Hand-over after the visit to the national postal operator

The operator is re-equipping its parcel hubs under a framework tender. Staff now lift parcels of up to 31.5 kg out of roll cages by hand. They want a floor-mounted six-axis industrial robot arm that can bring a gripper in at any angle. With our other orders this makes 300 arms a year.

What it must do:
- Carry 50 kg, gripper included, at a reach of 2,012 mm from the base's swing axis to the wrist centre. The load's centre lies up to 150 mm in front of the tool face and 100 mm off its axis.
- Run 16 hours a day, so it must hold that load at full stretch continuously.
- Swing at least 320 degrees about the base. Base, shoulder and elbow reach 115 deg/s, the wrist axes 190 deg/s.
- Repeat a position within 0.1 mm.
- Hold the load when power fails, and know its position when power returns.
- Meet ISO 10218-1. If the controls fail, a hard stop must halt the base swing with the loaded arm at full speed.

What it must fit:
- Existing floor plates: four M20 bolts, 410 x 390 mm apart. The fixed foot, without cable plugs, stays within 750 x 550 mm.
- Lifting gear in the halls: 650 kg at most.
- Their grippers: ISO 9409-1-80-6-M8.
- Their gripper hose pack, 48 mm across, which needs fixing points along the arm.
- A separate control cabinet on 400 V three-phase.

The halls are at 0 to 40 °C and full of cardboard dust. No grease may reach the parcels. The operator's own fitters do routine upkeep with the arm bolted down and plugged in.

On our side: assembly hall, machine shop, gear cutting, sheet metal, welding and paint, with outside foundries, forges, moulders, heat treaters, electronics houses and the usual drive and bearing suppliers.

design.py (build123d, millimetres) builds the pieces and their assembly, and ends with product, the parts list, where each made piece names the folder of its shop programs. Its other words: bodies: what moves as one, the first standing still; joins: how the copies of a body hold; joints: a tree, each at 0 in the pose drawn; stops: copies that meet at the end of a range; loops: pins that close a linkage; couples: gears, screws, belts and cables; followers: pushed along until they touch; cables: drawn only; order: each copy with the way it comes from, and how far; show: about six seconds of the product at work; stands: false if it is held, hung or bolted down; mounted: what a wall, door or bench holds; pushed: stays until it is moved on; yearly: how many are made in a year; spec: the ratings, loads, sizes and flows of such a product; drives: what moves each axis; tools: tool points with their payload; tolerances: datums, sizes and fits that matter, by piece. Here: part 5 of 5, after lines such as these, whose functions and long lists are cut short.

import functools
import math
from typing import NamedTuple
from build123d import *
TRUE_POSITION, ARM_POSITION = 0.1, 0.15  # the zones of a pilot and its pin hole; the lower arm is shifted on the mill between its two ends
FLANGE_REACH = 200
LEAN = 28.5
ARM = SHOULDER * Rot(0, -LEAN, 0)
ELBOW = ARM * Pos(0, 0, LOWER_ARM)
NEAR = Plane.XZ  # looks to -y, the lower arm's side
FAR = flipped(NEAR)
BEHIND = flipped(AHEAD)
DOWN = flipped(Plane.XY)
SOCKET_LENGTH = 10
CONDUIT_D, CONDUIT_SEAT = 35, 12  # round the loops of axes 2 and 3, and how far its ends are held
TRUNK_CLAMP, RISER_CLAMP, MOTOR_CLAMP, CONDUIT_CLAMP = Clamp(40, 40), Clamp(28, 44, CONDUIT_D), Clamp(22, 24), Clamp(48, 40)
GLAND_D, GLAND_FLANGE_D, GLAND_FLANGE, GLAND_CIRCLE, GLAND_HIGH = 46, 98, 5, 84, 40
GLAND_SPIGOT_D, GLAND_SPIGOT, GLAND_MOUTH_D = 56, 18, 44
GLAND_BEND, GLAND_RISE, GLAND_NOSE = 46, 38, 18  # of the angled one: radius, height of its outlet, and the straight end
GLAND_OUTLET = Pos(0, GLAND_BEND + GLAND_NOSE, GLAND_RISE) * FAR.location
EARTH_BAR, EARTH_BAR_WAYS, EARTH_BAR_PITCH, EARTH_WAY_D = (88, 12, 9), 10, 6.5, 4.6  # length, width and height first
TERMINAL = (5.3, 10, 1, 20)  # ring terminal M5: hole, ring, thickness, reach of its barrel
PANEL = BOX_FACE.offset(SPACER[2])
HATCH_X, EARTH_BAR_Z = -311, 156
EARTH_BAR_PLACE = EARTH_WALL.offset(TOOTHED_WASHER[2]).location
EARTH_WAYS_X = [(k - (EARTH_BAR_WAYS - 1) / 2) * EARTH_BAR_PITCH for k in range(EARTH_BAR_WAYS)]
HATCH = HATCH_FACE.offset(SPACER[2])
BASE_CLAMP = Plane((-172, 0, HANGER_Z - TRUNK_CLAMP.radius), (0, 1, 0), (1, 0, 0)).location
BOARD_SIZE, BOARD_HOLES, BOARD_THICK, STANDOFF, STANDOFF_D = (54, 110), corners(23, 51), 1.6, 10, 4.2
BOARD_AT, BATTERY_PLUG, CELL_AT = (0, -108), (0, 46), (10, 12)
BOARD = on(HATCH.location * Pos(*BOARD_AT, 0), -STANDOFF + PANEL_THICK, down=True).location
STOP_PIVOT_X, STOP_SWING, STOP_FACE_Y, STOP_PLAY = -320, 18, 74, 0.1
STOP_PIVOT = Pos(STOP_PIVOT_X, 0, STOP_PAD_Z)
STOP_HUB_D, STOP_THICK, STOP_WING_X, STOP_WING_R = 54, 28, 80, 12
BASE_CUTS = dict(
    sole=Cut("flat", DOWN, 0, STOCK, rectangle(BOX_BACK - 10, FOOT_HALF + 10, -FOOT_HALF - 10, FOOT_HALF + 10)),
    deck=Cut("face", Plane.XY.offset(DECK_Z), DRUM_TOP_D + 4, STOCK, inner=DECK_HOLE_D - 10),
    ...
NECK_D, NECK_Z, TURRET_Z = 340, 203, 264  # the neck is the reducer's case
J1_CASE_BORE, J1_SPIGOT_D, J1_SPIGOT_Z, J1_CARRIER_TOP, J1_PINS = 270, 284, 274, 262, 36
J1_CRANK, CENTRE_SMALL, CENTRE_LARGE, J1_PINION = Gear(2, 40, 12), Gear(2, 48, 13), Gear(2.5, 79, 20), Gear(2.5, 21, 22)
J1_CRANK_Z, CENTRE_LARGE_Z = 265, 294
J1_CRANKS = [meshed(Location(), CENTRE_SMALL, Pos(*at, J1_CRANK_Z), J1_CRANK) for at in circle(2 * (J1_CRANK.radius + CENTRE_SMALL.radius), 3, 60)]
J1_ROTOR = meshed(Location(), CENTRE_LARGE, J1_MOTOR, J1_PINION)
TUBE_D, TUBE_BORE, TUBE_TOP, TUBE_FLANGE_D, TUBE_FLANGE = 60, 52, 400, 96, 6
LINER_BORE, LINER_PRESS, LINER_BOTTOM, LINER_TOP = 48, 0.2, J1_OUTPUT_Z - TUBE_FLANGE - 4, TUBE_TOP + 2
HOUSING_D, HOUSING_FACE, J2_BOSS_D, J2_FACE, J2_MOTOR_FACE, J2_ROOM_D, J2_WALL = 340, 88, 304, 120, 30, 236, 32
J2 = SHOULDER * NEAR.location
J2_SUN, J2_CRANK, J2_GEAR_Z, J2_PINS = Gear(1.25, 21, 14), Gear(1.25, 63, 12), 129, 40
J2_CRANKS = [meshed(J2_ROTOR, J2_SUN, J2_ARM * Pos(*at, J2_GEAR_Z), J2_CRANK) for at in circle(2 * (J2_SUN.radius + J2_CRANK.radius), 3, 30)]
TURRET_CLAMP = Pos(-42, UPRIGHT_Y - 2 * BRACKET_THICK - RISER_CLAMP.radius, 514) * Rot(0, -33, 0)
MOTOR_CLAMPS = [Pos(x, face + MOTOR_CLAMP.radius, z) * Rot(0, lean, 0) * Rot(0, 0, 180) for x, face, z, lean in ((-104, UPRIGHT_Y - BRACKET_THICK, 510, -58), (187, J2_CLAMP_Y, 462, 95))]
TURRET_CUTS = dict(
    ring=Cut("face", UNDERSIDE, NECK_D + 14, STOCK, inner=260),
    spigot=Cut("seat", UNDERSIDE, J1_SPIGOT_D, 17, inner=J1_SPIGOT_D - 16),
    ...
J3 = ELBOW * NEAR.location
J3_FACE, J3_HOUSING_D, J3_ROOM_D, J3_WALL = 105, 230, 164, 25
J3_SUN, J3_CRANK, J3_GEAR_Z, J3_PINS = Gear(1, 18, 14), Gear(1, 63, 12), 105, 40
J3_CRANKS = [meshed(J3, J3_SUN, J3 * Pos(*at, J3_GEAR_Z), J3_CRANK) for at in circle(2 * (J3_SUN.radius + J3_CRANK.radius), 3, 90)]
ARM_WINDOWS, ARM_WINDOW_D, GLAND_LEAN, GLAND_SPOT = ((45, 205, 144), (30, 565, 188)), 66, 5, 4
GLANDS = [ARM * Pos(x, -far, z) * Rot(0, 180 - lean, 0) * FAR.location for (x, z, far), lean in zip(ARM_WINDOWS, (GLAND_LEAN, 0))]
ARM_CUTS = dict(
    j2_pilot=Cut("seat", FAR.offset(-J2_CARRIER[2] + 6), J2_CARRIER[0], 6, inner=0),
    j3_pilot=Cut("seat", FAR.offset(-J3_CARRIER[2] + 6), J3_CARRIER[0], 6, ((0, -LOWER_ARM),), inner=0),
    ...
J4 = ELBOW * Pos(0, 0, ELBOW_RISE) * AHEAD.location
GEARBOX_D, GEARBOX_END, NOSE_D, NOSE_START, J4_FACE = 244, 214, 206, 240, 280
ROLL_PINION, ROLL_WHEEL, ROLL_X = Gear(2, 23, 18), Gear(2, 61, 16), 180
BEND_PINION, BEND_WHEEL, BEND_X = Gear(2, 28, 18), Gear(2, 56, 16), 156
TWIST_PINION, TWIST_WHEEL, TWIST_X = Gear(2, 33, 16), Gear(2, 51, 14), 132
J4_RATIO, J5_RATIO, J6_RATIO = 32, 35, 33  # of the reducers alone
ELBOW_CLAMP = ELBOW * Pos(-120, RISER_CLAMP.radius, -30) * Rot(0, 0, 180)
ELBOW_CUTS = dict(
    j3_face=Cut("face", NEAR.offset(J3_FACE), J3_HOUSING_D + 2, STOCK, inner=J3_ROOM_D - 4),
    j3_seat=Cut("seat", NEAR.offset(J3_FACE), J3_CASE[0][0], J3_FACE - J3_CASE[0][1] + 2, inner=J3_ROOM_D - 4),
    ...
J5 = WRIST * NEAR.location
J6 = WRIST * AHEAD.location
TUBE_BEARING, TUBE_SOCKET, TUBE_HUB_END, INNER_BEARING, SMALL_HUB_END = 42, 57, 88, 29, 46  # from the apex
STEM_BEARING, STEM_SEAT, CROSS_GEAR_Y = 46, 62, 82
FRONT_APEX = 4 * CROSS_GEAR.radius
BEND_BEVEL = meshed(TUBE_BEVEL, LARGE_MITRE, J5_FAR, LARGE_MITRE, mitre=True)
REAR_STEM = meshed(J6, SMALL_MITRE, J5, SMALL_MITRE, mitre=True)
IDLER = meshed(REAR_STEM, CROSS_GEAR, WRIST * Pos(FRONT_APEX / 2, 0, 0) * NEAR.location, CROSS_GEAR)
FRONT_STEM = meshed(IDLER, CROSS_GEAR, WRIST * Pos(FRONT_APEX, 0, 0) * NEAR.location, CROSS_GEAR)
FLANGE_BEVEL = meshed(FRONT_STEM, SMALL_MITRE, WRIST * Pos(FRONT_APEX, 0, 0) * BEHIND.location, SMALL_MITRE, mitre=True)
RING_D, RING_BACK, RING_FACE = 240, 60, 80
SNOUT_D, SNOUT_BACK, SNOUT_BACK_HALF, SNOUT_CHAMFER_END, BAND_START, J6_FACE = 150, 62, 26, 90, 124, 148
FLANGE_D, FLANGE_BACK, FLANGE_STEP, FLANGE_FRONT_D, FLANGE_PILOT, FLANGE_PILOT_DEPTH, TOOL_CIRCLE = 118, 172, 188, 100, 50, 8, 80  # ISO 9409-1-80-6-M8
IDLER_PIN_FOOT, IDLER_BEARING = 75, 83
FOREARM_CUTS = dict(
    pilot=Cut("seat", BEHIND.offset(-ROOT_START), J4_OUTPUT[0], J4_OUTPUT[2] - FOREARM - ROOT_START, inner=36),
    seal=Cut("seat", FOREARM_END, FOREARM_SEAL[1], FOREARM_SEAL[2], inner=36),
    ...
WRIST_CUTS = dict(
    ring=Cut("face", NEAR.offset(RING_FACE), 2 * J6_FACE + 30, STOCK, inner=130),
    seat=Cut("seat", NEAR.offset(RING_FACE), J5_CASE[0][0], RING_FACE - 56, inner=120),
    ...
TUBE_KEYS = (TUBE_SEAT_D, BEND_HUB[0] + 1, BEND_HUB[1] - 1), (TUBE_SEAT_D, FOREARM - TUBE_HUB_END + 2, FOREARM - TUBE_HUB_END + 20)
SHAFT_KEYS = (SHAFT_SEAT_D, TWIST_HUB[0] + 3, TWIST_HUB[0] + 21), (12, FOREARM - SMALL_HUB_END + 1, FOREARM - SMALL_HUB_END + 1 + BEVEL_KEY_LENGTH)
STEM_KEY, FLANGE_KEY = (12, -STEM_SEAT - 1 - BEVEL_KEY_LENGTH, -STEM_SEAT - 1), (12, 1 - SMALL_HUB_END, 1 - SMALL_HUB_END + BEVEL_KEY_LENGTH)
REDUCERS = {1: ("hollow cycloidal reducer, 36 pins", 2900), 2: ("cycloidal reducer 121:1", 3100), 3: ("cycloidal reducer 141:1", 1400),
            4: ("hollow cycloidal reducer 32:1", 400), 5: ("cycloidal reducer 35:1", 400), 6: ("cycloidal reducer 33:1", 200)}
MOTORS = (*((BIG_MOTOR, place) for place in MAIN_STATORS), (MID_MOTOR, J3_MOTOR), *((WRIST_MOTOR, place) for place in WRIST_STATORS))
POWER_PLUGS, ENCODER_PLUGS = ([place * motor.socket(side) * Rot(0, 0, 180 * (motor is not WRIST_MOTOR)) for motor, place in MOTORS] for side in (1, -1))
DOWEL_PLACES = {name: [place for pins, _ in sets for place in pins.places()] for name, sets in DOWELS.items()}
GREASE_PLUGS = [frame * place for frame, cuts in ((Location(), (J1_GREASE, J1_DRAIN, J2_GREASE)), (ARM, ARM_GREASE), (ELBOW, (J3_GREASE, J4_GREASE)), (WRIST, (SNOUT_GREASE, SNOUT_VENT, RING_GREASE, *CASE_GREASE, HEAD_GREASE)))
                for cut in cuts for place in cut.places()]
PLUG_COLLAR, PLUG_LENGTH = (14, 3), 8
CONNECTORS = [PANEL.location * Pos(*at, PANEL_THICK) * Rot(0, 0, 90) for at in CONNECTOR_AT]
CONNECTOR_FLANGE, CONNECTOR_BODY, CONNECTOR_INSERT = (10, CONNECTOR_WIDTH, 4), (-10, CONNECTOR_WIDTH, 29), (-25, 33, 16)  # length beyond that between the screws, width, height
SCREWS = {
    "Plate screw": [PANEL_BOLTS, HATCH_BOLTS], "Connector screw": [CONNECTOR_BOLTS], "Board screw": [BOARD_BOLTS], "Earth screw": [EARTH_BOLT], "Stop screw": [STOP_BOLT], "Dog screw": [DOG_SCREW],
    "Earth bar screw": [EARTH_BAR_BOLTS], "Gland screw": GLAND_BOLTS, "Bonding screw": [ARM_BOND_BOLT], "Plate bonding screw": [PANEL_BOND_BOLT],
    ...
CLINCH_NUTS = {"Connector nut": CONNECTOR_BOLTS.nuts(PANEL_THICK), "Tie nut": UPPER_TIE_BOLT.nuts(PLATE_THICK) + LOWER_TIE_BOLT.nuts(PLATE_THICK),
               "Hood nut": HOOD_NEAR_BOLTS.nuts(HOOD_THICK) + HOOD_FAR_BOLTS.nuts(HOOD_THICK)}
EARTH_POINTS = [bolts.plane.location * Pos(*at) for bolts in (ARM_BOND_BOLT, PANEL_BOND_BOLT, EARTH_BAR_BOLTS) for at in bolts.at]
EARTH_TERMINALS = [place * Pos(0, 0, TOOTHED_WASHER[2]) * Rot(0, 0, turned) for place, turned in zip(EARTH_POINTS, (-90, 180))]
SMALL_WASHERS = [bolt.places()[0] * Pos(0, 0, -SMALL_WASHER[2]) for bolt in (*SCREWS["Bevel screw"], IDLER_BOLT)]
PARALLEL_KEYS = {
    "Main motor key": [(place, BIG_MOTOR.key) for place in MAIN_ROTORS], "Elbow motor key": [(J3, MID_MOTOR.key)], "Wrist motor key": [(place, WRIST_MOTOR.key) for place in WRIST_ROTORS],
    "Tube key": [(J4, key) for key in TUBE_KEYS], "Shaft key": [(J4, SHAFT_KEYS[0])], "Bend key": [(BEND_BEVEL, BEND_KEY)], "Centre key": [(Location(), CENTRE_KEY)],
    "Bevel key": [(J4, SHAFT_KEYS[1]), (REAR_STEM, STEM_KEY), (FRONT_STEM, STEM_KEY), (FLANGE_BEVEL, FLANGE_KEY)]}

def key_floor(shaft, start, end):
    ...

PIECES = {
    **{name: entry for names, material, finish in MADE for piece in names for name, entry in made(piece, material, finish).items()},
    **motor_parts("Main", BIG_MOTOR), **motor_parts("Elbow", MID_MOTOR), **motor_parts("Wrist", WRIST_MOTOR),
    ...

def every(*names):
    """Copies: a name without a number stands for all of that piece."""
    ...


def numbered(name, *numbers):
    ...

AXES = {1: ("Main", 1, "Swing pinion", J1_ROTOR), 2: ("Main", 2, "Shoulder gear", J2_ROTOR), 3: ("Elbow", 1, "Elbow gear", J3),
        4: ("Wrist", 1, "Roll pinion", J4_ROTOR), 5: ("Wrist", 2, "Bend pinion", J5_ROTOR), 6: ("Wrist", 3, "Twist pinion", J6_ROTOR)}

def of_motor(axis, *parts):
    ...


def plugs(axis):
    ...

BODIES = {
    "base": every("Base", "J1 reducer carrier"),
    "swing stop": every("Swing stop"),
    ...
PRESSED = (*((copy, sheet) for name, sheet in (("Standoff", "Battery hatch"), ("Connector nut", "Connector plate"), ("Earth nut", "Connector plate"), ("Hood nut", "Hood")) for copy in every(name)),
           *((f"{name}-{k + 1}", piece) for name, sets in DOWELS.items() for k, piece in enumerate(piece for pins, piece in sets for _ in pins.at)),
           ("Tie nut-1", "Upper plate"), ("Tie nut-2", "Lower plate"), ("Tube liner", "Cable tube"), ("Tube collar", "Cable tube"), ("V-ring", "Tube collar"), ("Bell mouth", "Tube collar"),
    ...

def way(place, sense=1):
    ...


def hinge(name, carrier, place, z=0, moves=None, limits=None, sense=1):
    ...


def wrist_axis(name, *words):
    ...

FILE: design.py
JOINTS = [
    hinge("J1", "base", Location(), NECK_Z + 30, "turret", [-180, 180]),
    hinge("J2", "turret", J2, J2_FACE, "lower arm", [-90 + LEAN, 130 + LEAN], -1),
    hinge("J3", "lower arm", J3, J3_FACE, "elbow", [-70, 160]),
    wrist_axis("J4", "elbow", J4, J4_FACE, "forearm", [-360, 360]),
    wrist_axis("J5", "forearm", J5, RING_FACE, "wrist", [-115, 115]),
    wrist_axis("J6", "wrist", J6, J6_FACE, "flange", [-360, 360]),
    hinge("swing stop", "base", STOP_PIVOT, STOP_THICK / 2, limits=[-STOP_SWING, STOP_SWING]),
    *(hinge(f"J{axis} crank {k + 1}", carrier, place) for axis, carrier, cranks in ((1, "base", J1_CRANKS), (2, "lower arm", J2_CRANKS), (3, "lower arm", J3_CRANKS)) for k, place in enumerate(cranks)),
    *(hinge(f"J{axis} rotor", "turret" if axis < 3 else "elbow", place) for axis, (*_, place) in AXES.items()),
    hinge("centre gear", "turret", Location(), CENTRE_LARGE_Z),
    hinge("roll wheel", "elbow", J4, J4_FACE), hinge("bend wheel", "elbow", J4, BEND_X), hinge("twist wheel", "elbow", J4, TWIST_X),
    hinge("drive tube", "forearm", J6, -TUBE_BEARING), hinge("drive shaft", "forearm", J6, -INNER_BEARING), hinge("bend bevel", "forearm", BEND_BEVEL, -RING_FACE),
    hinge("rear stem", "forearm", REAR_STEM, -STEM_BEARING), hinge("cross gear", "wrist", REAR_STEM, -CROSS_GEAR_Y), hinge("idler", "wrist", IDLER, -IDLER_BEARING),
    hinge("front stem", "wrist", FRONT_STEM, -STEM_BEARING), hinge("flange bevel", "wrist", FLANGE_BEVEL, FRONT_APEX - J6_FACE)]
LOOPS = [{"between": [member, wheel], "at": tuple((place * Pos(key[0] / 2, 0, (key[1] + key[2]) / 2)).position), "axis": way(place)}
         for member, wheel, place, key in (("drive tube", "bend wheel", J4, TUBE_KEYS[0]), ("drive shaft", "twist wheel", J4, SHAFT_KEYS[0]), ("rear stem", "cross gear", REAR_STEM, STEM_KEY))]


def couple(follows, drive, ratio, follower, driver, **kind):
    return {"follows": follows, "drive": drive, "ratio": ratio, "between": [every(follower)[0], every(driver)[0]], **kind}


CENTRE_TURNS = 1 - J1_PINS * -J1_CRANK.teeth / CENTRE_SMALL.teeth
RATIOS = {1: CENTRE_TURNS * CENTRE_LARGE.teeth / J1_PINION.teeth, 2: 1 + J2_PINS * J2_CRANK.teeth / J2_SUN.teeth, 3: 1 + J3_PINS * J3_CRANK.teeth / J3_SUN.teeth,
          4: J4_RATIO * ROLL_WHEEL.teeth / ROLL_PINION.teeth, 5: J5_RATIO * BEND_WHEEL.teeth / BEND_PINION.teeth, 6: J6_RATIO * TWIST_WHEEL.teeth / TWIST_PINION.teeth}
COUPLES = [
    *(couple(f"J{axis} crank {k}", f"J{axis}", pins, f"J{axis} reducer crank-{k}", f"J{axis} reducer {output}", unit=True)
      for axis, pins, output in ((1, J1_PINS, "case"), (2, J2_PINS, "carrier"), (3, J3_PINS, "case")) for k in (1, 2, 3)),
    couple("centre gear", "J1 crank 1", -CENTRE_TURNS / J1_PINS, "Centre gear", "J1 reducer crank-1", planet=True),
    couple("J1 rotor", "centre gear", CENTRE_LARGE.teeth / J1_PINION.teeth, "Swing pinion", "Centre wheel"),
    couple("J2 rotor", "J2 crank 1", -RATIOS[2] / J2_PINS, "Shoulder gear", "J2 reducer crank-1", planet=True),
    couple("J3 rotor", "J3 crank 1", -RATIOS[3] / J3_PINS, "Elbow gear", "J3 reducer crank-1", planet=True),
    couple("roll wheel", "J4", -J4_RATIO, "J4 reducer input", "J4 reducer output", unit=True),
    couple("J4 rotor", "roll wheel", -ROLL_WHEEL.teeth / ROLL_PINION.teeth, "Roll pinion", "Roll wheel"),
    couple("bend bevel", "J5", -J5_RATIO, "J5 reducer input", "J5 reducer case", unit=True),
    couple("drive tube", "bend bevel", -1, "Tube bevel", "Bend bevel"),
    couple("J5 rotor", "bend wheel", -BEND_WHEEL.teeth / BEND_PINION.teeth, "Bend pinion", "Bend wheel"),
    couple("flange bevel", "J6", J6_RATIO, "J6 reducer input", "J6 reducer output", unit=True),
    couple("front stem", "flange bevel", -1, "Stem bevel-2", "Small bevel-2"),
    couple("idler", "front stem", -1, "Idler", "Cross gear-2"),
    couple("cross gear", "idler", -1, "Cross gear-1", "Idler"),
    couple("drive shaft", "rear stem", -1, "Small bevel-1", "Stem bevel-1"),
    couple("J6 rotor", "twist wheel", -TWIST_WHEEL.teeth / TWIST_PINION.teeth, "Twist pinion", "Twist wheel")]
EFFICIENCY = 0.85
# axis: the motor's rated torque in N m, the joint's peak in N m (the reducer's limit), degrees a second
RATINGS = {1: (28.4, 6900, 158), 2: (28.4, 7300, 149), 3: (11.5, 3400, 130), 4: (4.8, 850, 215), 5: (4.8, 800, 250), 6: (4.8, 490, 360)}
DRIVES = [{"joint": f"J{axis}", "by": of_motor(axis, "stator", "rotor"), "rated": min(math.floor(torque * RATIOS[axis] * EFFICIENCY), REDUCERS[axis][1]), "peak": peak, "speed": speed, "brake": True,
           **({"with": "J4"} if axis > 4 else {})} for axis, (torque, peak, speed) in RATINGS.items()]


def located(cuts, *names, zone=TRUE_POSITION):
    """Pilots and pin holes whose places are held closely."""
    return [{"at": tuple(place.position), "d": cuts[name].d, "position": zone} for name in names for place in cuts[name].places(-cuts[name].depth / 2)]


LOCATED = {"Base": located(BASE_CUTS, "pilot", "dowel"), "Turret": located(TURRET_CUTS, "spigot", "case_dowel", "j2_seat", "j2_dowel"),
           "Lower arm": located(ARM_CUTS, "j2_pilot", "j2_dowel", "j3_pilot", "j3_dowel", zone=ARM_POSITION),
           "Elbow housing": located(ELBOW_CUTS, "j3_seat", "j3_dowel", "j4_seat", "j4_dowel"),
           "Forearm": located(FOREARM_CUTS, "pilot", "root_dowel", "opening", "head_dowel"),
           "Wrist body": located(WRIST_CUTS, "seat", "case_dowel", "spigot", "front_dowel")}

UP, ALONG, TO_NEAR = Location(), J4, J2


def put(place, sense, travel, *names, **more):
    """A step of the order: the copies come from along the frame's z (1) or against it (-1)."""
    return {"put": every(*names), "from": way(place, sense), "travel": travel, **more}


def screw_in(name, *sets):
    """The screws of that name, or those of the numbered sets."""
    steps_, first = [], 1
    for k, bolts in enumerate(SCREWS[name]):
        if not sets or k + 1 in sets:
            steps_.append(put(bolts.plane.location, 1, bolts.length + bolts.sunk + 2, *numbered(name, *range(first, first + len(bolts.at)))))
        first += len(bolts.at)
    return steps_


def bearing_on(name, place, sense, travel, k=1):
    return put(place, sense, travel, f"{name} bearing inner-{k}", f"{name} bearing outer-{k}")


def key_in(name, k=1):
    frame, seat = PARALLEL_KEYS[name][k - 1]
    return put(frame * key_floor(*seat).location, 1, 10, f"{name}-{k}")


def group(name, first, *rest):
    return {"group": name, "steps": [{"put": every(*first)}, *rest]}


def motor_group(axis, *pinion):
    """A motor with its key, pinion, end screw and O-ring."""
    name, k, gear, place = AXES[axis]
    return group(f"J{axis} motor", of_motor(axis, "stator", "rotor", "brake", "encoder"), key_in(f"{name} motor key", k), put(place, 1, 100, *of_motor(axis, "O-ring")), *pinion,
                 put(place, 1, 90, "@pinion" if pinion else gear), *[put(place, 1, 10, f"Large washer-{axis - 3}")] * (axis > 3), *screw_in(f"J{axis} pinion screw"))


def plugs_on(axis):
    return put(POWER_PLUGS[axis - 1], 1, SOCKET_LENGTH + 2, *plugs(axis))


def grease_plugs(*numbers):
    return put(GREASE_PLUGS[numbers[0] - 1], 1, PLUG_LENGTH + 4, *numbered("Grease plug", *numbers))


def dowels_in(name, *numbers):
    return put(DOWEL_PLACES[name][numbers[0] - 1], 1, 20, *numbered(name, *numbers))


def nuts_in(name, *numbers):
    return put(CLINCH_NUTS[name][numbers[0] - 1], 1, 4, *numbered(name, *numbers))


def earthed(k, screw, travel=10):
    return [put(EARTH_POINTS[k - 1], 1, travel, f"Toothed washer-{k}"), put(EARTH_POINTS[k - 1], 1, travel, f"Earth terminal-{k}"), *screw_in(screw)]


def bevel_fixed(k):
    return [put(SMALL_WASHERS[k - 1], 1, 20, f"Small washer-{k}"), *screw_in("Bevel screw", k)]


# Every screw goes in with thread locker, which also seals the idler screw. Side cover and gear lid lie on liquid gasket. Inner rings go on warm, and the gear rooms are filled through their plugs.
# Each cable is drawn in from its motor's end, through its conduits; then its crimp contacts are latched in the connector, its earth core is screwed in the bar,
# and its clamps and glands close round it. The order below leaves the cables out
WRIST_STEPS = [
    put(ALONG, 1, 115, "Bevel seal"), group("tube", ["Tube bevel"], put(ALONG, 1, 35, "Shaft seal"), bearing_on("Tube front", ALONG, -1, 50), group("keyed tube", ["Drive tube"], key_in("Tube key", 2)), put(ALONG, -1, 40, "@keyed tube")),
    put(ALONG, 1, 880, "@tube"), put(TO_NEAR, 1, 160, "Stem bevel-1"),
    group("shaft", ["Drive shaft"], key_in("Bevel key", 1), group("shaft bevel", ["Small bevel-1"], bearing_on("Shaft front", ALONG, -1, 22)), put(ALONG, 1, 35, "@shaft bevel"), *bevel_fixed(1)),
    put(ALONG, 1, 920, "@shaft", aside={"Stem bevel-1": [0, 10, 0]}), put(ALONG, 1, 12, "Head cap"),
    put(TO_NEAR, -1, 50, "Stem shim-1"), bearing_on("Stem", TO_NEAR, -1, 50), put(TO_NEAR, -1, 35, "Stem circlip-1"), key_in("Bevel key", 2), put(TO_NEAR, -1, 35, "Seal ring"),
    put(ALONG, -1, 230, "Forearm seal"), dowels_in("Small dowel", 3), dowels_in("Small dowel", 4), grease_plugs(16),
    group("J4 reducer", ["J4 reducer case", "J4 reducer output", "J4 reducer input"], put(ALONG, 1, 10, "Forearm O-ring"), put(ALONG, -1, 40, "J4 O-ring")), put(ALONG, -1, 220, "@J4 reducer"), *screw_in("Forearm screw"),
    put(ALONG, -1, 145, "Roll wheel"), *screw_in("Roll wheel screw"), put(ALONG, -1, 80, "Tube spring"), bearing_on("Tube rear", ALONG, -1, 80), put(ALONG, -1, 70, "Tube bearing circlip"),
    key_in("Tube key", 1), put(ALONG, -1, 65, "Bend wheel"), put(ALONG, -1, 45, "Tube circlip"), key_in("Shaft key"), put(ALONG, -1, 40, "Twist wheel"),
    put(TO_NEAR, 1, 130, "Wrist body"), dowels_in("Small dowel", 5), dowels_in("Wrist dowel", 1),
    group("J5 reducer", ["J5 reducer case", "J5 reducer carrier", "J5 reducer input"], put(TO_NEAR, -1, 30, "J5 O-ring", "Head O-ring"),
          group("keyed bevel", ["Bend bevel"], put(TO_NEAR, 1, 55, "Bend shim"), key_in("Bend key")), put(TO_NEAR, -1, 60, "@keyed bevel"), put(TO_NEAR, 1, 10, "Large washer-4"), *screw_in("Bend bevel screw")),
    put(TO_NEAR, 1, 70, "@J5 reducer"), put(TO_NEAR, 1, 15, "Sealing washer"), *screw_in("J5 carrier screw"), *screw_in("J5 case screw"), put(TO_NEAR, 1, 55, "Side cover"), *screw_in("Cover screw"),
    group("gear case", ["Gear case"], put(TO_NEAR, 1, 30, "Stub seal"), bearing_on("Stem", TO_NEAR, -1, 55, 2), put(TO_NEAR, -1, 40, "Stem circlip-2"),
          group("shimmed stem", ["Stem bevel-2"], put(TO_NEAR, -1, 50, "Stem shim-2")), put(TO_NEAR, 1, 55, "@shimmed stem"), key_in("Bevel key", 3),
          put(TO_NEAR, -1, 40, "Cross gear-2"), *bevel_fixed(3), put(TO_NEAR, -1, 30, "Idler pin")),
    put(TO_NEAR, -1, 10, "Gear case O-ring"), put(TO_NEAR, -1, 85, "@gear case"), bearing_on("Support", TO_NEAR, -1, 35), *screw_in("Gear case screw"),
    group("idler", ["Idler"], bearing_on("Idler", TO_NEAR, 1, 12)), put(TO_NEAR, -1, 20, "@idler"), put(TO_NEAR, -1, 12, "Small washer-5"), *screw_in("Idler screw"),
    put(TO_NEAR, -1, 40, "Cross gear-1"), *bevel_fixed(2), put(TO_NEAR, -1, 10, "Gear lid"), *screw_in("Lid screw"),
    group("J6 reducer", ["J6 reducer case", "J6 reducer output", "J6 reducer input"], put(ALONG, -1, 35, "J6 O-ring"), {"put": ["Bevel key-4"], "path": [way(FLANGE_BEVEL * key_floor(*FLANGE_KEY).location, 4), way(ALONG, -20)]}, put(ALONG, -1, 35, "Small bevel-2"), *bevel_fixed(4)),
    put(ALONG, 1, 45, "@J6 reducer"), *screw_in("J6 case screw"), group("flange", ["Tool flange"], dowels_in("Wrist dowel", 2)), put(ALONG, 1, 10, "@flange"), *screw_in("Flange screw"),
    *(grease_plugs(k) for k in range(11, 16))]
ELBOW_STEPS = [
    dowels_in("Small dowel", 1), dowels_in("Small dowel", 2),
    group("J3 reducer", ["J3 reducer case", "J3 reducer carrier", "J3 reducer crank"], put(TO_NEAR, -1, 35, "J3 case O-ring"), put(TO_NEAR, 1, 10, "J3 arm O-ring", "J3 crank O-ring")), put(TO_NEAR, 1, 90, "@J3 reducer"), *screw_in("J3 case screw"),
    group("forearm", ["Forearm"], *WRIST_STEPS), put(ALONG, 1, 180, "@forearm"), *(put(ALONG, 1, 50, *numbered("J4 case screw", *range(k, k + 4))) for k in (1, 5, 9, 13)),
    put(ALONG, -1, 25, "Shaft spring"), bearing_on("Shaft rear", ALONG, -1, 25), put(ALONG, -1, 15, "Shaft circlip"), put(ALONG, -1, 12, "Shaft cap"), grease_plugs(7, 8), grease_plugs(9, 10),
    motor_group(4), put(ALONG, -1, 110, "@J4 motor"), motor_group(5), put(ALONG, -1, 85, "@J5 motor"), *screw_in("Wrist motor screw"),
    group("adapter", ["Motor adapter"], put(ALONG, 1, 10, "Adapter O-ring")), put(ALONG, -1, 10, "@adapter"), motor_group(6), put(ALONG, -1, 105, "@J6 motor"), *screw_in("J6 motor screw")]
ORDER = [
    {"put": ["Base-1"]}, dowels_in("Dowel", 1), put(UP, 1, 30, "Swing stop"), put(UP, 1, 70, "Stop pin"), *screw_in("Stop screw"),
    group("swing", ["J1 reducer case", "J1 reducer carrier", "J1 reducer crank"], put(UP, -1, 10, "Tube O-ring"), put(UP, 1, 20, "J1 O-ring"),
          group("lined tube", ["Cable tube"], put(UP, -1, 220, "Tube liner")), put(UP, -1, 215, "@lined tube"), *screw_in("Tube screw"),
          group("centre gear", ["Centre gear"], key_in("Centre key"), put(UP, 1, 50, "Centre wheel"), bearing_on("Centre", UP, -1, 15), bearing_on("Centre", UP, 1, 15, 2)), put(UP, 1, 150, "@centre gear"), put(UP, 1, 80, "Centre spring"),
          group("turret", ["Turret"], put(UP, -1, 85, "Tube seal"), dowels_in("Dowel", 4), dowels_in("Dowel", 5), put(UP, -1, 135, "Stop dog"), *screw_in("Dog screw")), put(UP, 1, 150, "@turret"), *screw_in("J1 case screw"),
          group("collar", ["Tube collar"], put(UP, -1, 12, "V-ring")), put(UP, 1, 20, "@collar"), put(UP, 1, 12, "Bell mouth")),
    put(UP, 1, 80, "@swing"), *screw_in("J1 carrier screw"), {"put": every("Trunk cable clamp"), "path": [way(UP, -3), way(BASE_CLAMP, 110), way(UP, -140)]}, *screw_in("Clamp screw", 1), grease_plugs(1), grease_plugs(2), grease_plugs(3, 4),
    group("J2 reducer", ["J2 reducer case", "J2 reducer carrier", "J2 reducer crank"], put(TO_NEAR, -1, 45, "J2 case O-ring"), put(TO_NEAR, 1, 10, "J2 arm O-ring", "J2 crank O-ring")), put(TO_NEAR, 1, 45, "@J2 reducer"), *screw_in("J2 case screw"),
    put(UP, 1, 10, "Outrigger"), put(UP, 1, 10, "Harness bracket"), *screw_in("Bracket screw"), put(TO_NEAR, 1, 10, "Riser cable clamp-1"),
    put(TO_NEAR, -1, 10, "Motor cable clamp-1", "Motor cable clamp-2", "Conduit clamp"), *screw_in("Bracket clamp screw"), *screw_in("Clamp screw", 3),
    group("arm", ["Lower arm"], put(TO_NEAR, -1, 50, "Dowel-2", "Dowel-3"), *earthed(1, "Bonding screw", 110), put(TO_NEAR, -1, 25, "Angled gland", "Straight gland"), *screw_in("Gland screw")),
    put(TO_NEAR, 1, 45, "@arm"), *screw_in("J2 arm screw"),
    motor_group(2), put(TO_NEAR, -1, 130, "@J2 motor"), *screw_in("J2 motor screw"), put(UP, 1, 10, "Stand O-ring"), put(UP, 1, 10, "Motor stand"),
    motor_group(1, group("pinion", ["Swing pinion"], bearing_on("Pinion", J1_ROTOR, -1, 125), put(J1_ROTOR, -1, 110, "Pinion circlip"))), put(UP, 1, 180, "@J1 motor"), *screw_in("J1 motor screw"),
    group("upper arm", ["Elbow housing"], *ELBOW_STEPS), put(TO_NEAR, -1, 50, "@upper arm"), *screw_in("J3 arm screw"), grease_plugs(5, 6),
    motor_group(3), put(TO_NEAR, -1, 130, "@J3 motor"), *screw_in("J3 motor screw"), put(TO_NEAR, -1, 10, "Riser cable clamp-2"), *screw_in("Clamp screw", 2),
    group("hood", ["Hood post"], put(ELBOW, 1, 10, "Hood shelf"), *screw_in("Shelf screw"),
          group("hood with nuts", ["Hood"], nuts_in("Hood nut", 1, 2), nuts_in("Hood nut", 3, 4)), put(ELBOW, 1, 70, "@hood with nuts"), *screw_in("Near hood screw"), *screw_in("Far hood screw")),
    put(TO_NEAR, 1, 10, "Guard"), *screw_in("Guard screw"), put(TO_NEAR, 1, 110, "@hood"), *screw_in("Post screw"),
    group("upper plate", ["Upper plate"], nuts_in("Tie nut", 1)), put(TO_NEAR, 1, 10, "@upper plate"), group("lower plate", ["Lower plate"], nuts_in("Tie nut", 2)), put(TO_NEAR, 1, 10, "@lower plate"),
    *screw_in("Arm plate screw"), put(TO_NEAR, 1, 10, "Tie mount"), *screw_in("Tie screw"), *(plugs_on(axis) for axis in AXES),
    put(EARTH_BAR_PLACE, 1, 240, *numbered("Toothed washer", 3, 4)), {"put": every("Earth bar"), "path": [way(EARTH_BAR_PLACE, 20), way(UP, -40), way(EARTH_BAR_PLACE, 220)]}, *screw_in("Earth bar screw"),
    group("panel", ["Connector plate"], put(PANEL.location, -1, 4, "Connector nut", "Earth nut"), *earthed(2, "Plate bonding screw"), put(PANEL.location, 1, 25, "Power connector", "Signal connector"), *screw_in("Connector screw")),
    put(PANEL.location, 1, 10, "Gasket"), put(PANEL.location, 1, 10, *numbered("Spacer", *range(1, 7))), put(PANEL.location, 1, 35, "@panel"), *screw_in("Plate screw", 1), *screw_in("Earth screw"),
    group("hatch", ["Battery hatch"], put(HATCH.location, 1, 15, "Standoff"), put(BOARD, 1, 20, "Battery board"), *screw_in("Board screw")),
    put(HATCH.location, 1, 10, "Hatch gasket"), put(HATCH.location, 1, 10, *numbered("Spacer", *range(7, 11))), put(HATCH.location, 1, 35, "@hatch"), *screw_in("Plate screw", 2)]


def point(body, place, x=0, y=0, z=0, sense=1):
    """A cable's way through a frame, along its z."""
    return [body, [round(c, 1) for c in (place * Pos(x, y, z)).position], way(place, sense)]


def toward(at, heading):
    return Plane(at, z_dir=heading).location


def through_clamp(body, place, clamp):
    return [(body, place * Pos(0, 0, end * clamp.length / 2)) for end in (-1, 1)]


def untwisted(stations):
    """The frames of a bundle's way, each turned about its z so that the cables lie side by side from the one before."""
    planes = [Plane(stations[0][1])]
    for _, place in stations[1:]:
        last, here = planes[-1], Plane(place)
        bend = last.z_dir.cross(here.z_dir)
        across = last.x_dir.rotate(Axis((0, 0, 0), bend), last.z_dir.get_angle(here.z_dir)) if bend.length > 0.001 else last.x_dir
        planes.append(Plane(here.origin, across, here.z_dir))
    return [(body, plane.location) for (body, _), plane in zip(stations, planes)]


def along_arm(*stations):
    return [("lower arm", ARM * toward(at, heading)) for at, heading in stations]


def in_box(*stations):
    return [point("base", toward(at, heading)) for at, heading in stations]

# The harness. Rails, all but the last from the cabinet through the base's two connectors:
#   400 V three-phase from each axis's servo drive, power connector: J1 and J2 16.5 A (42 A peak) on 70 A poles and 6 mm2, J3 8.4 A (20 A peak) on 40 A poles and 2.5 mm2,
#     J4 to J6 5.4 A (14 A peak) on 16 A poles and 1 mm2; six in a bundle at 40 C, these cores bear 17, 10 and 5.9 A; each drive limits its motor's current and trips on overload
#   earth from the power connector's frame by one lead of 6 mm2 to the earth bar, which takes one conductor a way: the earth core of each motor cable, a lead of 6 mm2 to the connector plate,
#     and one of 2.5 mm2 to the lower arm; the bar's screws earth the base, and toothed washers bite through the paint
#   24 V for the brakes from each drive's brake output, 1 A each on a common return, a pair in the same motor cable; the cabinet's stop circuit cuts drives and brakes on two channels
#   5 V 0.2 A and serial data for each encoder from its drive, signal connector, encoder cable
#   3.6 V 0.3 mA standby for the six encoders from the battery board, battery lead to the signal connector, a pair in each encoder cable
# The cables are made for torsion, 360 degrees a metre. They twist with axis 1 between the clamp of the base and the three on the turret.
# Those of the elbow make a loop for axis 2 and another for axis 3, each in a conduit (PUR on a spring steel spiral, 29 x 35) that a clamp holds at one end and a gland on the lower arm at the other
TRUNK = [*through_clamp("base", BASE_CLAMP * Rot(0, 0, -90), TRUNK_CLAMP), ("base", BASE_CLAMP * Pos(0, 0, 82) * Rot(0, 0, -90)), ("base", Pos(0, 0, LINER_BOTTOM)), ("turret", Pos(0, 0, TUBE_TOP - 6))]
LOOP_Y = GLAND_RISE - ARM_WINDOWS[0][2]
OUTLETS = (GLANDS[0] * GLAND_OUTLET * DOWN.location, GLANDS[1] * Pos(0, 0, GLAND_HIGH))  # each looks along the cables, toward the elbow
SHOULDER_LOOP = [("turret", ARM * Pos(-156, LOOP_Y, 170) * Rot(0, 34, 0)),
                 *along_arm(((-130, -62, 308), (-0.25, 0.5, 1)), ((-186, 10, 428), (-0.3, 0.5, 1)), ((-48, -98, 586), (1, -0.65, -0.85)), ((24, -122, 474), (0.35, 0.15, -1)), ((40, -110, 386), (0, 0.1, -1))),
                 ("lower arm", OUTLETS[0])]
ARM_RUN = [("lower arm", OUTLETS[0] * Pos(0, 0, GLAND_NOSE)), ("lower arm", GLANDS[0] * Pos(0, 0, GLAND_RISE - GLAND_BEND) * DOWN.location), ("lower arm", GLANDS[0] * Pos(0, 0, -GLAND_SPIGOT) * DOWN.location),
           *along_arm(((42, -210, 254), (0, 0, 1)), ((36, -226, 390), (0, -0.2, 1)), ((30, -254, 516), (0, 0, 1))), ("lower arm", GLANDS[1] * Pos(0, 0, -GLAND_SPIGOT))]
ELBOW_LOOP = [("lower arm", OUTLETS[1]), *along_arm(((18, -70, 524), (-0.5, 0.9, -1)), ((-50, 56, 452), (-0.5, 1, 0)), ((-96, 165, 540), (-0.2, 0.1, 1)))]
LAST_CLAMP = through_clamp("elbow", ELBOW_CLAMP, RISER_CLAMP)
RISER = untwisted([*through_clamp("turret", TURRET_CLAMP, RISER_CLAMP), *SHOULDER_LOOP, *ARM_RUN, *ELBOW_LOOP, *LAST_CLAMP])
CONDUITS = [{"d": CONDUIT_D, "finish": "black rubber", "through": [point(*station) for station in run]} for run in ([RISER[1], *SHOULDER_LOOP], [*ELBOW_LOOP, LAST_CLAMP[0]])]
# axis: where its two cables go after they leave the bundle, and their heading there
BRANCHES = {1: (((-162, -3, 549), (0, 1, 0.15)),), 2: (((268, 14, 536), (0, 0, 1)),),
            3: (((-100, 62, 34), (0.3, 1, 0)),), 4: (((-104, 72, 110), (0, 0.4, 1)), ((-108, 108, 224), (0, 0.1, 1))), 5: (((-106, 112, 92), (0, 0.6, 1)),),
            6: (((-92, 42, 80), (0.3, 0.2, 1)), ((-82, 48, 150), (0, 0, 1)), ((-114, 48, 184), (-1, 0, 0)), ((-146, 17, 184), (0, -1, 0)))}
# axis: for the motor cable and the encoder cable, the diameter, the place in the trunk, and the place in the next clamp
LANES = {1: ((16, (-7.9, 9), (0, -3)), (6, (-16.3, 0.9), (0, 8))), 2: ((16, (8.3, 8.6), (0, -3)), (6, (16.6, 1), (0, 8))),
         3: ((12, (2, -13.8), (0.7, 7.9)), (6, (5.7, -5.3), (-8.5, 6.6))), 4: ((9, (11.9, -9.8), (-8, -1.2)), (6, (11, -2.2), (-6, -8.8))),
         5: ((9, (-1, -1.6), (1.8, -9)), (6, (-5.1, -8.1), (-0.1, -1.4))), 6: ((9, (-12.8, -8.6), (8.1, -2.4)), (6, (-8.7, -2.1), (9.5, 5.2)))}


def pole(axis, kind):
    """Where an axis's cable leaves the back of the power (0) or signal (1) connector."""
    return CONNECTORS[kind] * Pos((17, 12.5)[kind] * (3.5 - axis), 0, -CONNECTOR_INSERT[2])


def motor_cable(axis, kind):
    """From the power (0) or signal (1) connector to a motor's plug."""
    d, in_trunk, onward = LANES[axis][kind]
    link, frame = ("turret", Pos(0, 14 * kind, 0)) if axis < 3 else ("elbow", ELBOW * Pos(0, 6 * kind, 16 * kind))
    plug = MOTORS[axis - 1][0].sockets[kind][1]
    outlet = (POWER_PLUGS, ENCODER_PLUGS)[kind][axis - 1] * Pos(0, plug.reach, plug.rise) * NEAR.location
    run = through_clamp("turret", MOTOR_CLAMPS[axis - 1], MOTOR_CLAMP) if axis < 3 else RISER
    start = [point("base", pole(axis, kind), z=-back, sense=-1) for back in (0, SHEATH_END)]
    through = [*start, *(point(body, place, *in_trunk) for body, place in TRUNK), *(point(body, place, *onward) for body, place in run)]
    return {"d": d, "finish": "black rubber", "through": [*through, *(point(link, frame * toward(at, heading)) for at, heading in BRANCHES[axis]), point(link, outlet)]}


def earth_lead(k, d, *onward):
    """From a way of the earth bar, which it leaves downward."""
    return {"d": d, "finish": "green plastic", "through": [point("base", EARTH_BAR_PLACE * Pos(EARTH_WAYS_X[k], EARTH_BAR[1] / 2, EARTH_BAR[2] / 2) * FAR.location), *onward]}


def to_terminal(body, k):
    return point(body, EARTH_TERMINALS[k] * Pos(TERMINAL[3], 0, 2.6) * BEHIND.location)


def earth_core(axis):
    """It joins its motor cable where the sheath begins, behind the connector, and runs inside it to the motor's plug."""
    k, (x, y, z) = 8 - axis, (pole(axis, 0) * Pos(0, 0, -SHEATH_END)).position
    return earth_lead(k, EARTH_CORES[axis], *in_box(((HATCH_X + EARTH_WAYS_X[k], -70, z - 30), (0, 1, 0)), ((x - 16, y - 16, z), (0, 1, 0))), *motor_cable(axis, 0)["through"][1:])


SHEATH_END, EARTH_CORES = 30, {1: 4.5, 2: 4.5, 3: 3.6, 4: 2.6, 5: 2.6, 6: 2.6}
ARM_LEAD_LANES = ((0.3, 17.2), (8.3, -8.8))  # in the trunk, and from the turret's clamp on
EARTH_LEADS = [
    earth_lead(0, 4.5, *in_box(((-346, -82, 124), (-0.2, 1, 0)), ((-362, -58, 146), (-0.4, 0.6, 1))), to_terminal("base", 1)),
    earth_lead(1, 4.5, *in_box(((-334, -72, 124), (0, 1, 0)), ((-350, 0, 146), (-0.3, 1, 0.2))), point("base", CONNECTORS[0], -49, -12, -CONNECTOR_INSERT[2])),
    *(earth_core(axis) for axis in AXES),
    earth_lead(EARTH_BAR_WAYS - 1, 3.6, *in_box(((-272, -70, 116), (0.6, 1, 0))), *(point(body, place, *ARM_LEAD_LANES[0]) for body, place in TRUNK),
               *(point(body, place, *ARM_LEAD_LANES[1]) for body, place in RISER[:len(SHOULDER_LOOP) + 5]), *(point(*station) for station in along_arm(((46, -218, 262), (0, -1, 0)))), to_terminal("lower arm", 0))]
# 200 of slack lets the hatch hang beside the box while the cells are changed
BATTERY_LEAD = {"d": 3, "finish": "black rubber", "through": [
    point("base", BOARD, *BATTERY_PLUG, BOARD_THICK + 7), *in_box(((-284, 88, 146), (1, 0, -0.6)), ((-262, 88, 84), (0, 0, -1)), ((-306, 84, 28), (-1, 0, 0)), ((-344, 30, 26), (0, -1, 0))),
    point("base", CONNECTORS[1], 30, -11, -CONNECTOR_INSERT[2])]}
CABLES = [*(motor_cable(axis, kind) for axis in AXES for kind in (0, 1)), BATTERY_LEAD, *EARTH_LEADS, *CONDUITS]
POSES = (((40, 55, -25, 0, -45, 0), 1.4), ((40, 70, -32, 0, -70, 90), 0.8), ((-95, 30, 15, 120, 55, -90), 1.8), ((-95, 60, -10, 180, 75, -180), 0.8), ((0, 0, 0, 0, 0, 0), 1.6))

product = {
    "name": "Six-axis industrial robot, 50 kg, 2012 mm", "yearly": 300, "pieces": PIECES, "bodies": BODIES, "joins": [[*every(a), *every(b), "press"] for a, b in PRESSED],
    "joints": JOINTS, "loops": LOOPS, "couples": COUPLES, "drives": DRIVES,
    "stops": [{"joint": "swing stop", "at": end * STOP_SWING, "between": ["Swing stop-1", "Base-1"]} for end in (-1, 1)],
    "followers": [{"joint": "swing stop", "between": ["Swing stop-1", "Stop dog-1"], "pushed": True}],
    "tools": [{"on": "Tool flange-1", "at": tuple((J6 * Pos(0, 0, FLANGE_REACH)).position), "payload_kg": 50}],
    "cables": CABLES, "order": ORDER, "tolerances": {piece: {"features": features} for piece, features in LOCATED.items()},
    "show": [{"move": {f"J{k + 1}": angle for k, angle in enumerate(pose)}, "seconds": seconds} for pose, seconds in POSES],
    "stands": False, "mounted": ["Base-1"],
    "spec": {"grams": 550000, "volts": 400, "mates": [["Tool flange-1", f"PCD {TOOL_CIRCLE}"]]}}
